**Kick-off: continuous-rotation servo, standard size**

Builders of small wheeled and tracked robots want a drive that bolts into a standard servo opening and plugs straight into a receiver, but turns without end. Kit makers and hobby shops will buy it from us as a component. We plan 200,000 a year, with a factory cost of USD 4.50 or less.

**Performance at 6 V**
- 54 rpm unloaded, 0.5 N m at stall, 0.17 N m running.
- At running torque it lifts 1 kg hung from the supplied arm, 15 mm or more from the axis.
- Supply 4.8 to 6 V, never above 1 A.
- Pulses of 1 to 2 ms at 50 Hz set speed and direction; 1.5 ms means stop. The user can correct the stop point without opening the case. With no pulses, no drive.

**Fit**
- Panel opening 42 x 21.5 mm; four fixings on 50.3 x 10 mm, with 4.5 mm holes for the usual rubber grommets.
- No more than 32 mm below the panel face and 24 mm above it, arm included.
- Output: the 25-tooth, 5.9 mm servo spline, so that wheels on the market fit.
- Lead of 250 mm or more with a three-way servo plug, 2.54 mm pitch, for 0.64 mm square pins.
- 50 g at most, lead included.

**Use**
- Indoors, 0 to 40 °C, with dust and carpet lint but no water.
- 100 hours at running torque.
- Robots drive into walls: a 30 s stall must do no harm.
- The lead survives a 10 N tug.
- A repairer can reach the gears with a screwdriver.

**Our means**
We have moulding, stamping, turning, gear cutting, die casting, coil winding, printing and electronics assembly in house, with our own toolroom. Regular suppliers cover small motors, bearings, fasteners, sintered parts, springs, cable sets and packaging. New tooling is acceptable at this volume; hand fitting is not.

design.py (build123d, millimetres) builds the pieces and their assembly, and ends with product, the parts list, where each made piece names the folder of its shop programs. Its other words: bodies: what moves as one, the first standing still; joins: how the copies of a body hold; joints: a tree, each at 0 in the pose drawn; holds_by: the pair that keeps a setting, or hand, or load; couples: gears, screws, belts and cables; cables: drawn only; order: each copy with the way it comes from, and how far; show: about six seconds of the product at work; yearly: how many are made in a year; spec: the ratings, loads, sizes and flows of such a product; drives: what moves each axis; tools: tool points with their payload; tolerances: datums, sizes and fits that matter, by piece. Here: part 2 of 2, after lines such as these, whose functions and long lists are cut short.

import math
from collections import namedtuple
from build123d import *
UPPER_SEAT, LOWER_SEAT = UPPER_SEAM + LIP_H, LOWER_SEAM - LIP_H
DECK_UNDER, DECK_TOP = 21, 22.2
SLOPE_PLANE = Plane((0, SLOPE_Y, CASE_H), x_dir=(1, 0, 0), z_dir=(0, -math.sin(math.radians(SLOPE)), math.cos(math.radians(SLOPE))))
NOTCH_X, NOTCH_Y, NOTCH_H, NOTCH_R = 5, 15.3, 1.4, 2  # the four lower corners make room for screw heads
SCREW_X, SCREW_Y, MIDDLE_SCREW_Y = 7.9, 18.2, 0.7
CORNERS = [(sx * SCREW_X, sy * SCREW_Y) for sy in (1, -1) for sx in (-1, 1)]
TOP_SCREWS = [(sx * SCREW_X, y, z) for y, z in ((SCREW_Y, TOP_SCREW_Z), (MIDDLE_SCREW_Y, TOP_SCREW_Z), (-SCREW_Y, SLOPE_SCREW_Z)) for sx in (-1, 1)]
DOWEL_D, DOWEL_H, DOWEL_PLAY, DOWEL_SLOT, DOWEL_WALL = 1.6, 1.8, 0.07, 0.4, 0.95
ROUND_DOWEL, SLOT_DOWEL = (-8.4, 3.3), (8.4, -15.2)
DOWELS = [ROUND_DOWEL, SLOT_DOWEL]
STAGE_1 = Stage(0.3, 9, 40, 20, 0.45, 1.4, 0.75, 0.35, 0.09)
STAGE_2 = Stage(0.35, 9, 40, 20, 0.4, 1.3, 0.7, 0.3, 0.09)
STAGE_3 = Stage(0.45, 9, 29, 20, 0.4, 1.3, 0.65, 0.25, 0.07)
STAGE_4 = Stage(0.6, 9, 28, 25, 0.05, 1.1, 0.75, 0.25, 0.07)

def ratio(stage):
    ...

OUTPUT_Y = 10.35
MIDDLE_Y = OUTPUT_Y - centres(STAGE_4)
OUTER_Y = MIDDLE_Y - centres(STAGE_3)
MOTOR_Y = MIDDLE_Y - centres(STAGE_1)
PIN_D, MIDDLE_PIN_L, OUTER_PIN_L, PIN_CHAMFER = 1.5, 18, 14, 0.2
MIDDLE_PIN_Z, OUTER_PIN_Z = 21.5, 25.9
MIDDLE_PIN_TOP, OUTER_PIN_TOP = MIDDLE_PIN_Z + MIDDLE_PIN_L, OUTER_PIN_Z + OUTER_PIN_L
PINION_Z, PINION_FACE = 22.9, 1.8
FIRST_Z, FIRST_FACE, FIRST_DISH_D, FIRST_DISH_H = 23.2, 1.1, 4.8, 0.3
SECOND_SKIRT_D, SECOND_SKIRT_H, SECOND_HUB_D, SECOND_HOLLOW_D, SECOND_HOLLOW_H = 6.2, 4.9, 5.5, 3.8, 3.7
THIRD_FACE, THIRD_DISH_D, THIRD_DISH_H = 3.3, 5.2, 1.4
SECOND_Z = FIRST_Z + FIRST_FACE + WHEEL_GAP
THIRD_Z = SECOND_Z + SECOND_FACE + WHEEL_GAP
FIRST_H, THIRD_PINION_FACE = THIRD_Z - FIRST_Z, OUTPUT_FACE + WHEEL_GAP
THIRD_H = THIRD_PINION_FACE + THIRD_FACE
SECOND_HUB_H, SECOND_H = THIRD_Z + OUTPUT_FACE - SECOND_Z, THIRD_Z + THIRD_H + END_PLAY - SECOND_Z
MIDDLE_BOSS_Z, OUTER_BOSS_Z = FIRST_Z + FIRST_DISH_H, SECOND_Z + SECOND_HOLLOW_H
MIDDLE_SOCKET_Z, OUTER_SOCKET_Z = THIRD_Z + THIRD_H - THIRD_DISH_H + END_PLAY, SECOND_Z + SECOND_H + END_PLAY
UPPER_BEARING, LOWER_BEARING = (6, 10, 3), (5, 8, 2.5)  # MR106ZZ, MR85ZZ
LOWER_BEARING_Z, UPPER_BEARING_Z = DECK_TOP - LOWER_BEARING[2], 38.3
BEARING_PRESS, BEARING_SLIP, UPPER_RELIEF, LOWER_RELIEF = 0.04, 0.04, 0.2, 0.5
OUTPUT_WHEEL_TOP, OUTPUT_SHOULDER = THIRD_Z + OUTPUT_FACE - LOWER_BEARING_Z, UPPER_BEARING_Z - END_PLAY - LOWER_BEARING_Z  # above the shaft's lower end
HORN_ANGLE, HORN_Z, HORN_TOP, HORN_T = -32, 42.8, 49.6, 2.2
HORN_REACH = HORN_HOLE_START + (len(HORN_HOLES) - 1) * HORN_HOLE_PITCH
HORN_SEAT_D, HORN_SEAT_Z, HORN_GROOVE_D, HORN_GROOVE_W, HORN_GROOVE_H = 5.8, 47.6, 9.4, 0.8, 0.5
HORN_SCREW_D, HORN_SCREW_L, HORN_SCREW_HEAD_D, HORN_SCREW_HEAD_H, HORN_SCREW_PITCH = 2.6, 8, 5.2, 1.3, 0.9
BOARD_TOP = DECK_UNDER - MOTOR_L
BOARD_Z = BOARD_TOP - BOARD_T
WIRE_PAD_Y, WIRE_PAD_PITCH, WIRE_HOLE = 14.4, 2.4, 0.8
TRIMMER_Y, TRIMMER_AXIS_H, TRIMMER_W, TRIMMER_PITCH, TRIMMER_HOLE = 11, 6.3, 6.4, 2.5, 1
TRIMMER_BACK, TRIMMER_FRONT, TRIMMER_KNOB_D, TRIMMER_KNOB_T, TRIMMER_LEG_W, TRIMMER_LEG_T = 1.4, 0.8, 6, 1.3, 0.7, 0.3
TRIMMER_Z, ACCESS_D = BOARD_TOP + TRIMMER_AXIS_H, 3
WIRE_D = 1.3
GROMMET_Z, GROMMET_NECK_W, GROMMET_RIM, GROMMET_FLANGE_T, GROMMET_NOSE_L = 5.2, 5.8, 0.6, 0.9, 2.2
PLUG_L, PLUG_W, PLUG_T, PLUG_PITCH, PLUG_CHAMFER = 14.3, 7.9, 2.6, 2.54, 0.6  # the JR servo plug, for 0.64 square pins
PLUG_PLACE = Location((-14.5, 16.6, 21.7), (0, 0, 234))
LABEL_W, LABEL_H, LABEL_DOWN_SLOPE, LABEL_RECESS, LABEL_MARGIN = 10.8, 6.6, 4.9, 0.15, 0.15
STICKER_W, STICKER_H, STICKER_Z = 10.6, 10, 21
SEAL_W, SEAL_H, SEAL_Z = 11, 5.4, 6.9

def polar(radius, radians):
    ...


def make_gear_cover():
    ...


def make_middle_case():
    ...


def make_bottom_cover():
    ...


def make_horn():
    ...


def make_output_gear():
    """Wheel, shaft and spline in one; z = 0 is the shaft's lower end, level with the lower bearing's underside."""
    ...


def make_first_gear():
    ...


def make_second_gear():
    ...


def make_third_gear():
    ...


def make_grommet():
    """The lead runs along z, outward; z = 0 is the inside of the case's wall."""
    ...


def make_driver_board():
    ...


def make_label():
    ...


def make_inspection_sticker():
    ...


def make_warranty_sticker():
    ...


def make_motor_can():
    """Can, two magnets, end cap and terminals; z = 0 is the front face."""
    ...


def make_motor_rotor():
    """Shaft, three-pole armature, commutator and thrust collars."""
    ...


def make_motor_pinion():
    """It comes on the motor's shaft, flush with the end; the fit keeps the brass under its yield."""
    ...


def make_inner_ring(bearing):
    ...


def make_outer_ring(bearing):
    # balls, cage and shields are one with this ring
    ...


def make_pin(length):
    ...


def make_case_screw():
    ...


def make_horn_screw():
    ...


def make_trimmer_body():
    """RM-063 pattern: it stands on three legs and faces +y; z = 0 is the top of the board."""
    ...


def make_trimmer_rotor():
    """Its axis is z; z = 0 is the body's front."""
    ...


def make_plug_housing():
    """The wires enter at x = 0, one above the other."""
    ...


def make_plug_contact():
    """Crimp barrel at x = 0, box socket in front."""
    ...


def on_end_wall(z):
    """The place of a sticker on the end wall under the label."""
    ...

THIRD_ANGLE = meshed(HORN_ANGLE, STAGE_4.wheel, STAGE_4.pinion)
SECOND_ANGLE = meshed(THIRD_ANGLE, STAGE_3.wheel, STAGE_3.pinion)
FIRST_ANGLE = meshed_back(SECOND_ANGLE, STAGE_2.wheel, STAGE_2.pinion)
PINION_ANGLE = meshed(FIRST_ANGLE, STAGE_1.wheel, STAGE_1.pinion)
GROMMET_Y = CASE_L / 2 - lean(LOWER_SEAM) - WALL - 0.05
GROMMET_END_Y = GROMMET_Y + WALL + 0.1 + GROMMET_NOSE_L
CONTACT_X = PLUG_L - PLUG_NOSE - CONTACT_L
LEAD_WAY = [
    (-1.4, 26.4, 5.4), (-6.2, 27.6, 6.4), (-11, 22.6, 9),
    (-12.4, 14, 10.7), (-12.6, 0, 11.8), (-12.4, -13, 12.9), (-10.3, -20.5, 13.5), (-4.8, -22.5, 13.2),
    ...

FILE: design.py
def wire(k):
    """Points and directions of one wire, from its pad to its contact: k is 1 for white, 0 for red, -1 for black."""
    heading = Plane(PLUG_PLACE).x_dir
    way = Edge.make_spline([(0, GROMMET_END_Y, GROMMET_Z), *LEAD_WAY, PLUG_PLACE.position], [(0, 1, 0), heading], scale=False)
    twist, fan, count = 12, 9, 100  # the lengths over which it turns upright and fans out to the plug

    def spot(s):
        at, ahead = way @ (s / way.length), way % (s / way.length)
        left = Vector(0, 0, 1).cross(ahead).normalized()
        upright = math.pi / 2 * math.sin(math.pi / 2 * min(s / twist, 1)) ** 2
        spread = WIRE_D + (PLUG_PITCH - WIRE_D) * math.cos(math.pi / 2 * min((way.length - s) / fan, 1)) ** 2
        return at + (ahead.cross(left) * math.sin(upright) - left * math.cos(upright)) * spread * k

    inside = [((k * WIRE_PAD_PITCH, WIRE_PAD_Y, BOARD_TOP), (-0.4 * k, 1, 0.65)), ((k * WIRE_D, GROMMET_Y - GROMMET_FLANGE_T, GROMMET_Z), (0, 1, 0))]
    stations = [way.length * i / count for i in range(count + 1)]
    outside = [(spot(s), spot(min(s + 0.05, way.length)) - spot(max(s - 0.05, 0))) for s in stations]
    crimp = [(spot(way.length) + heading * (CONTACT_X + 2), heading)]
    return [["case", list(Vector(at)), list(Vector(ahead).normalized())] for at, ahead in inside + outside + crimp]


if __name__ == "__main__":
    case_screw, contact = make_case_screw(), make_plug_contact()
    assembly = Compound(children=[
        Location((0, 0, 0)) * make_middle_case(),  # Middle case-1
        Location((0, 0, 0)) * make_gear_cover(),  # Gear cover-1
        Location((0, 0, 0)) * make_bottom_cover(),  # Bottom cover-1
        *[Location(place) * case_screw for place in TOP_SCREWS],  # Case screw
        *[Location((x, y, NOTCH_H), (180, 0, 0)) * case_screw for x, y in CORNERS],  # Case screw
        Location((0, MOTOR_Y, DECK_UNDER)) * make_motor_can(),  # Motor can-1
        Location((0, MOTOR_Y, DECK_UNDER)) * make_motor_rotor(),  # Motor rotor-1
        Location((0, MOTOR_Y, PINION_Z), (0, 0, PINION_ANGLE)) * make_motor_pinion(),  # Motor pinion-1
        Location((0, MIDDLE_Y, MIDDLE_PIN_Z)) * make_pin(MIDDLE_PIN_L),  # Middle pin-1
        Location((0, OUTER_Y, OUTER_PIN_Z)) * make_pin(OUTER_PIN_L),  # Outer pin-1
        Location((0, MIDDLE_Y, FIRST_Z), (0, 0, FIRST_ANGLE)) * make_first_gear(),  # First gear-1
        Location((0, OUTER_Y, SECOND_Z), (0, 0, SECOND_ANGLE)) * make_second_gear(),  # Second gear-1
        Location((0, MIDDLE_Y, THIRD_Z), (0, 0, THIRD_ANGLE)) * make_third_gear(),  # Third gear-1
        Location((0, OUTPUT_Y, LOWER_BEARING_Z), (0, 0, HORN_ANGLE)) * make_output_gear(),  # Output gear-1
        Location((0, OUTPUT_Y, LOWER_BEARING_Z)) * make_inner_ring(LOWER_BEARING),  # Lower bearing inner ring-1
        Location((0, OUTPUT_Y, LOWER_BEARING_Z)) * make_outer_ring(LOWER_BEARING),  # Lower bearing outer ring-1
        Location((0, OUTPUT_Y, UPPER_BEARING_Z)) * make_inner_ring(UPPER_BEARING),  # Upper bearing inner ring-1
        Location((0, OUTPUT_Y, UPPER_BEARING_Z)) * make_outer_ring(UPPER_BEARING),  # Upper bearing outer ring-1
        Location((0, OUTPUT_Y, HORN_Z), (0, 0, HORN_ANGLE)) * make_horn(),  # Horn-1
        Location((0, OUTPUT_Y, HORN_SEAT_Z), (0, 0, HORN_ANGLE)) * make_horn_screw(),  # Horn screw-1
        Location((0, 0, BOARD_Z)) * make_driver_board(),  # Driver board-1
        Location((0, TRIMMER_Y, BOARD_TOP)) * make_trimmer_body(),  # Trimmer body-1
        Location((0, TRIMMER_Y + TRIMMER_FRONT, TRIMMER_Z), (-90, 0, 0)) * make_trimmer_rotor(),  # Trimmer rotor-1
        Location((0, GROMMET_Y, GROMMET_Z), (-90, 0, 0)) * make_grommet(),  # Grommet-1
        PLUG_PLACE * make_plug_housing(),  # Plug housing-1
        *[PLUG_PLACE * Location((CONTACT_X, 0, k * PLUG_PITCH)) * contact for k in (1, 0, -1)],  # Plug contact
        SLOPE_PLANE.location * Location((0, -LABEL_DOWN_SLOPE, -LABEL_RECESS)) * make_label(),  # Label-1
        on_end_wall(STICKER_Z) * make_inspection_sticker(),  # Inspection sticker-1
        on_end_wall(SEAL_Z) * make_warranty_sticker(),  # Warranty sticker-1
    ])

# Through 198:1, at 93% a stage, this motor gives the servo's 0.5 N m at stall, and 61 rpm before drag, for the 54 that it needs.
MOTOR = "small brushed DC motor 17 x 17, 6 V, 12000 rpm, stall 3.4 mN m at 0.8 A, supplied with its brass pinion, module 0.3, 9 teeth"
TRIMMER = "trimmer potentiometer RM-063, 5k linear, side adjust"
PLUG = "servo plug JR, 3 crimp socket contacts, 2.54 mm pitch, 3 A"
UPPER, LOWER = "ball bearing MR106ZZ 6 x 10 x 3", "ball bearing MR85ZZ 5 x 8 x 2.5"
UP, DOWN = [0, 0, 1], [0, 0, -1]
RUNNING_TORQUE, STALL_TORQUE = 0.17, 0.5  # N m at 6 V
SEAT_POSITION, FAR_POSITION, FACE_PLACE = 0.13, 0.15, 0.07
SEAT_SIZE, SOCKET_SIZE, BORE_SIZE = [-0.055, 0.05], [-0.02, 0.05], [-0.03, 0.04]
DOWEL_SIZE, FIT_SIZE, POCKET_SIZE = [-0.035, 0.035], [-0.04, 0.04], [-0.055, 0.04]

product = {
    "name": "Continuous-rotation hobby servo, standard size",
    "yearly": 200000,
    "pieces": {
        "Middle case": {"folder": "middle_case", "material": "ABS", "finish": "black plastic"},
        "Gear cover": {"folder": "gear_cover", "material": "ABS", "finish": "black plastic"},
        "Bottom cover": {"folder": "bottom_cover", "material": "ABS", "finish": "black plastic"},
        "Horn": {"folder": "horn", "material": "PA6", "finish": "black plastic"},
        "Output gear": {"folder": "output_gear", "material": "acetal (POM)", "finish": "white plastic"},
        "Third gear": {"folder": "third_gear", "material": "PA6-GF30", "finish": "#ece8da plastic"},
        "Second gear": {"folder": "second_gear", "material": "acetal (POM)", "finish": "white plastic"},
        "First gear": {"folder": "first_gear", "material": "PA6", "finish": "#ece8da plastic"},  # greased, like all the gears; nylon runs on acetal at each plastic mesh
        "Grommet": {"folder": "grommet", "material": "TPE", "finish": "black rubber"},
        "Driver board": {"folder": "driver_board", "material": "FR4", "finish": "green plastic"},
        "Label": {"folder": "label", "material": "PET", "finish": "#e9ebec plastic"},
        "Inspection sticker": {"folder": "inspection_sticker", "material": "PET", "finish": "white plastic"},
        "Warranty sticker": {"folder": "warranty_sticker", "material": "PET", "finish": "white plastic"},
        "Motor can": {"bought": MOTOR, "material": "steel", "finish": "zinc steel", "grams": 12},  # with its magnets and plastic end cap
        "Motor rotor": {"bought": MOTOR, "material": "steel", "finish": "steel", "grams": 5},  # with its copper windings
        "Motor pinion": {"bought": MOTOR, "material": "brass C360", "finish": "brass", "grams": 0.07},
        "Middle pin": {"bought": "hardened dowel pin 1.5 m6 x 18, steel, ISO 8734", "material": "steel", "finish": "steel", "grams": 0.25},
        "Outer pin": {"bought": "hardened dowel pin 1.5 m6 x 14, steel, ISO 8734", "material": "steel", "finish": "steel", "grams": 0.19},
        "Upper bearing inner ring": {"bought": UPPER, "material": "bearing steel 100Cr6", "finish": "steel", "grams": 0.25},
        "Upper bearing outer ring": {"bought": UPPER, "material": "bearing steel 100Cr6", "finish": "steel", "grams": 0.5},
        "Lower bearing inner ring": {"bought": LOWER, "material": "bearing steel 100Cr6", "finish": "steel", "grams": 0.15},
        "Lower bearing outer ring": {"bought": LOWER, "material": "bearing steel 100Cr6", "finish": "steel", "grams": 0.25},
        "Case screw": {"bought": "TAPPING 1.6x14", "finish": "blackened steel"},
        "Horn screw": {"bought": "tapping screw for plastics 2.6 x 8, low pan head, cross recess", "material": "steel", "finish": "blackened steel", "grams": 0.45,
                       "threads": [{"male": True, "d": HORN_SCREW_D, "pitch": -HORN_SCREW_PITCH, "from": [0, 0, 0], "to": [0, 0, -HORN_SCREW_L]}]},
        "Trimmer body": {"bought": TRIMMER, "material": "bakelite", "finish": "#2f55b0 plastic", "grams": 0.25},
        "Trimmer rotor": {"bought": TRIMMER, "material": "PA6", "finish": "white plastic", "grams": 0.05},
        "Plug housing": {"bought": PLUG, "material": "PA6", "finish": "black plastic", "grams": 0.2},
        "Plug contact": {"bought": PLUG, "material": "phosphor bronze", "finish": "gold", "grams": 0.07},
    },
    "bodies": {
        "case": ["Middle case-1"],
        "output": ["Output gear-1", "Lower bearing inner ring-1", "Upper bearing inner ring-1", "Horn-1", "Horn screw-1"],
        "third gear": ["Third gear-1"],
        "second gear": ["Second gear-1"],
        "first gear": ["First gear-1"],
        "rotor": ["Motor rotor-1", "Motor pinion-1"],
        "trimmer rotor": ["Trimmer rotor-1"],
    },
    "joins": [
        # pins and bearings are a light press only: they carry no torque, and blind seats and shoulders shut them in
        ["Middle pin-1", "Middle case-1", "press"],
        ["Outer pin-1", "Middle case-1", "press"],
        ["Lower bearing outer ring-1", "Middle case-1", "press"],
        ["Upper bearing outer ring-1", "Gear cover-1", "press"],
        ["Motor can-1", "Middle case-1", "glue"],  # a dab on the cradle; the pegs take the torque
        ["Motor can-1", "Driver board-1", "solder"],  # at the two terminals
        ["Trimmer body-1", "Driver board-1", "solder"],
        ["Label-1", "Gear cover-1", "glue"],
        ["Inspection sticker-1", "Middle case-1", "glue"],
        ["Warranty sticker-1", "Middle case-1", "glue"],
        ["Warranty sticker-1", "Bottom cover-1", "glue"],
    ],
    "joints": [
        {"name": "output", "type": "hinge", "on": "case", "moves": "output", "at": [0, OUTPUT_Y, UPPER_BEARING_Z], "axis": UP},
        {"name": "third gear", "type": "hinge", "on": "case", "moves": "third gear", "at": [0, MIDDLE_Y, THIRD_Z], "axis": UP},
        {"name": "second gear", "type": "hinge", "on": "case", "moves": "second gear", "at": [0, OUTER_Y, SECOND_Z + SECOND_HUB_H], "axis": UP},
        {"name": "first gear", "type": "hinge", "on": "case", "moves": "first gear", "at": [0, MIDDLE_Y, MIDDLE_BOSS_Z], "axis": UP},
        {"name": "rotor", "type": "hinge", "on": "case", "moves": "rotor", "at": [0, MOTOR_Y, DECK_UNDER], "axis": UP},
        {"name": "stop point trim", "type": "hinge", "on": "case", "moves": "trimmer rotor", "at": [0, TRIMMER_Y, TRIMMER_Z], "axis": [0, 1, 0], "range": [-105, 105],
         "holds_by": ["Trimmer rotor-1", "Trimmer body-1"]},
    ],
    "couples": [
        {"follows": "third gear", "drive": "output", "ratio": -ratio(STAGE_4), "between": ["Third gear-1", "Output gear-1"]},
        {"follows": "second gear", "drive": "third gear", "ratio": -ratio(STAGE_3), "between": ["Second gear-1", "Third gear-1"]},
        {"follows": "first gear", "drive": "second gear", "ratio": -ratio(STAGE_2), "between": ["First gear-1", "Second gear-1"]},
        {"follows": "rotor", "drive": "first gear", "ratio": -ratio(STAGE_1), "between": ["Motor pinion-1", "First gear-1"]},
    ],
    "drives": [{"joint": "output", "by": ["Motor can-1", "Motor rotor-1"], "rated": RUNNING_TORQUE, "peak": STALL_TORQUE, "speed": 324, "brake": False}],
    "tools": [{"on": "Horn-1", "at": list(Vector(0, OUTPUT_Y, HORN_TOP) + Vector(polar(HORN_REACH, math.radians(HORN_ANGLE)))), "payload_kg": 1}],
    # Rails: 4.8 to 6 V, 0.8 A at stall, from the controller by the red and black wires to J1; 3.3 V, 5 mA, from U2 for the control chip U1 and the trimmer.
    # Motor: bridge Q1 to Q4 (4 A), its terminals soldered into the board at M1. Trimmer: soldered in at RV1, read by U1.
    # Current: R1, 0.05 ohm, in the bridge's return, read by U1 through amplifier U3; U1 holds the motor to 0.9 A.
    # Command: 1 to 2 ms pulses at 50 Hz by the white wire to U1; without pulses the bridge is off. There is no brake, encoder or stop button,
    # and as in other servos of this class no fuse: a stall puts 4.8 W into the motor, and U1 ends it after 30 s above 0.45 A, until the pulse returns to stop.
    "cables": [{"d": WIRE_D, "finish": colour + " plastic", "through": wire(k)} for k, colour in ((1, "white"), (0, "#e0301e"), (-1, "black"))],
    # The lead is threaded through the grommet and soldered to the board before the drive unit goes in, and its plug is crimped on before that;
    # here grommet and plug have steps of their own, and greasing the teeth and trimming the stop point have none
    "order": [
        {"put": ["Middle case-1"]},
        # pressed while an anvil can still stand under the deck; the bearing by its outer ring
        {"put": ["Lower bearing inner ring-1", "Lower bearing outer ring-1"], "from": UP, "travel": 14},
        {"put": ["Middle pin-1", "Outer pin-1"], "from": UP, "travel": 12},
        {"group": "drive unit", "steps": [
            {"put": ["Motor can-1", "Motor rotor-1", "Motor pinion-1"]},
            # U1 has its program by now: it is loaded through TP1 to TP3 at the panel's function test
            {"put": ["Driver board-1"], "from": DOWN, "travel": 6},
            {"put": ["Trimmer body-1", "Trimmer rotor-1"], "from": UP, "travel": 25},
        ]},
        {"put": ["@drive unit"], "from": DOWN, "travel": 30},
        {"put": ["Grommet-1"], "from": DOWN, "travel": 10},
        {"put": ["Bottom cover-1"], "from": DOWN, "travel": 12},
        {"put": [f"Case screw-{n}" for n in range(7, 11)], "from": DOWN, "travel": 18},
        {"put": ["First gear-1"], "from": UP, "travel": 18},
        {"put": ["Second gear-1"], "from": UP, "travel": 16},
        {"put": ["Output gear-1"], "from": UP, "travel": 22},
        {"put": ["Third gear-1"], "from": UP, "travel": 20},
        {"group": "cover with bearing", "steps": [
            {"put": ["Gear cover-1"]},
            {"put": ["Upper bearing inner ring-1", "Upper bearing outer ring-1"], "from": DOWN, "travel": 14},
        ]},
        {"put": ["@cover with bearing"], "from": UP, "travel": 22},
        {"put": [f"Case screw-{n}" for n in range(1, 7)], "from": UP, "travel": 20},
        {"put": ["Label-1"], "from": list(SLOPE_PLANE.z_dir), "travel": 10},
        {"put": ["Inspection sticker-1", "Warranty sticker-1"], "from": [0, -1, 0], "travel": 12},
        {"put": ["Horn-1"], "from": UP, "travel": 8},
        {"put": ["Horn screw-1"], "from": UP, "travel": 12},
        {"put": ["Plug housing-1", "Plug contact-1", "Plug contact-2", "Plug contact-3"], "from": list(Plane(PLUG_PLACE).x_dir), "travel": 15},
    ],
    "show": [
        {"move": {"output": 90}, "seconds": 1},
        {"move": {"output": 720}, "seconds": 2, "steady": True},
        {"move": {"output": 630}, "seconds": 1},
        {"move": {"output": 0}, "seconds": 2, "steady": True},
    ],
    # the mass includes the lead, about 4 g
    "spec": {"grams": 41, "volts": 6, "loads": [{"joint": "output", "newton_metres": STALL_TORQUE}]},
    # Held closer than the rest: the seats that set the gear centres, each from the middle pin's; the fits; and the faces that set the end play
    "tolerances": {
        "Middle case": {
            "datums": [[SCREW_X, SCREW_Y - 1.4, UPPER_SEAT], [0, MIDDLE_Y, MIDDLE_PIN_Z + 1], [0, OUTPUT_Y, LOWER_BEARING_Z + 1]],
            "features": [
                {"at": [0, MIDDLE_Y, MIDDLE_PIN_Z + 1], "size": SEAT_SIZE},
                {"at": [0, OUTER_Y, OUTER_PIN_Z + 1], "position": SEAT_POSITION, "size": SEAT_SIZE},
                {"at": [0, MOTOR_Y, DECK_UNDER + 0.7], "position": SEAT_POSITION, "size": FIT_SIZE},
                {"at": [0, OUTPUT_Y, LOWER_BEARING_Z + 1], "position": SEAT_POSITION, "size": POCKET_SIZE},
                *[{"at": [x + DOWEL_D / 2, y, UPPER_SEAT + 0.5], "position": zone, "size": DOWEL_SIZE} for (x, y), zone in zip(DOWELS, (SEAT_POSITION, FAR_POSITION))],
                *[{"at": at, "place": FACE_PLACE} for at in ([1.3, MIDDLE_Y, MIDDLE_BOSS_Z], [1.3, OUTER_Y, OUTER_BOSS_Z], [3.7, OUTPUT_Y, LOWER_BEARING_Z])]]},
        "Gear cover": {
            "datums": [[SCREW_X, SCREW_Y - 1.4, UPPER_SEAT], [0, MIDDLE_Y, MIDDLE_PIN_TOP - 1], [0, OUTPUT_Y, UPPER_BEARING_Z + 1.5]],
            "features": [
                {"at": [0, MIDDLE_Y, MIDDLE_PIN_TOP - 1], "size": SOCKET_SIZE},
                {"at": [0, OUTER_Y, OUTER_PIN_TOP - 0.5], "position": SEAT_POSITION},
                {"at": [0, OUTPUT_Y, UPPER_BEARING_Z + 1.5], "position": SEAT_POSITION, "size": POCKET_SIZE},
                {"at": [*ROUND_DOWEL, UPPER_SEAT + 0.5], "position": SEAT_POSITION, "size": DOWEL_SIZE},
                *[{"at": at, "place": FACE_PLACE} for at in ([1.4, MIDDLE_Y, MIDDLE_SOCKET_Z], [1.4, OUTER_Y, OUTER_SOCKET_Z], [4.7, OUTPUT_Y, UPPER_BEARING_Z + UPPER_BEARING[2]])]]},
        **{name: {"datums": [[1.15, 0, low], [0, 0, high - 1]], "features": [{"at": [0, 0, high - 1], "size": BORE_SIZE}, {"at": [1, 0, high], "place": FACE_PLACE}]}
           for name, low, high in (("First gear", FIRST_DISH_H, FIRST_H), ("Second gear", SECOND_HOLLOW_H, SECOND_H), ("Third gear", 0, THIRD_H - THIRD_DISH_H))},
        "Output gear": {
            "datums": [[2.8, 0, LOWER_BEARING[2]], [(LOWER_BEARING[0] - BEARING_SLIP) / 2, 0, 1.5]],
            "features": [
                {"at": [(LOWER_BEARING[0] - BEARING_SLIP) / 2, 0, 1.5], "size": FIT_SIZE},
                {"at": [(UPPER_BEARING[0] - BEARING_SLIP) / 2, 0, OUTPUT_SHOULDER + 1.5], "size": FIT_SIZE},
                {"at": [3.3, 0, OUTPUT_SHOULDER], "place": FACE_PLACE}]},
    },
}
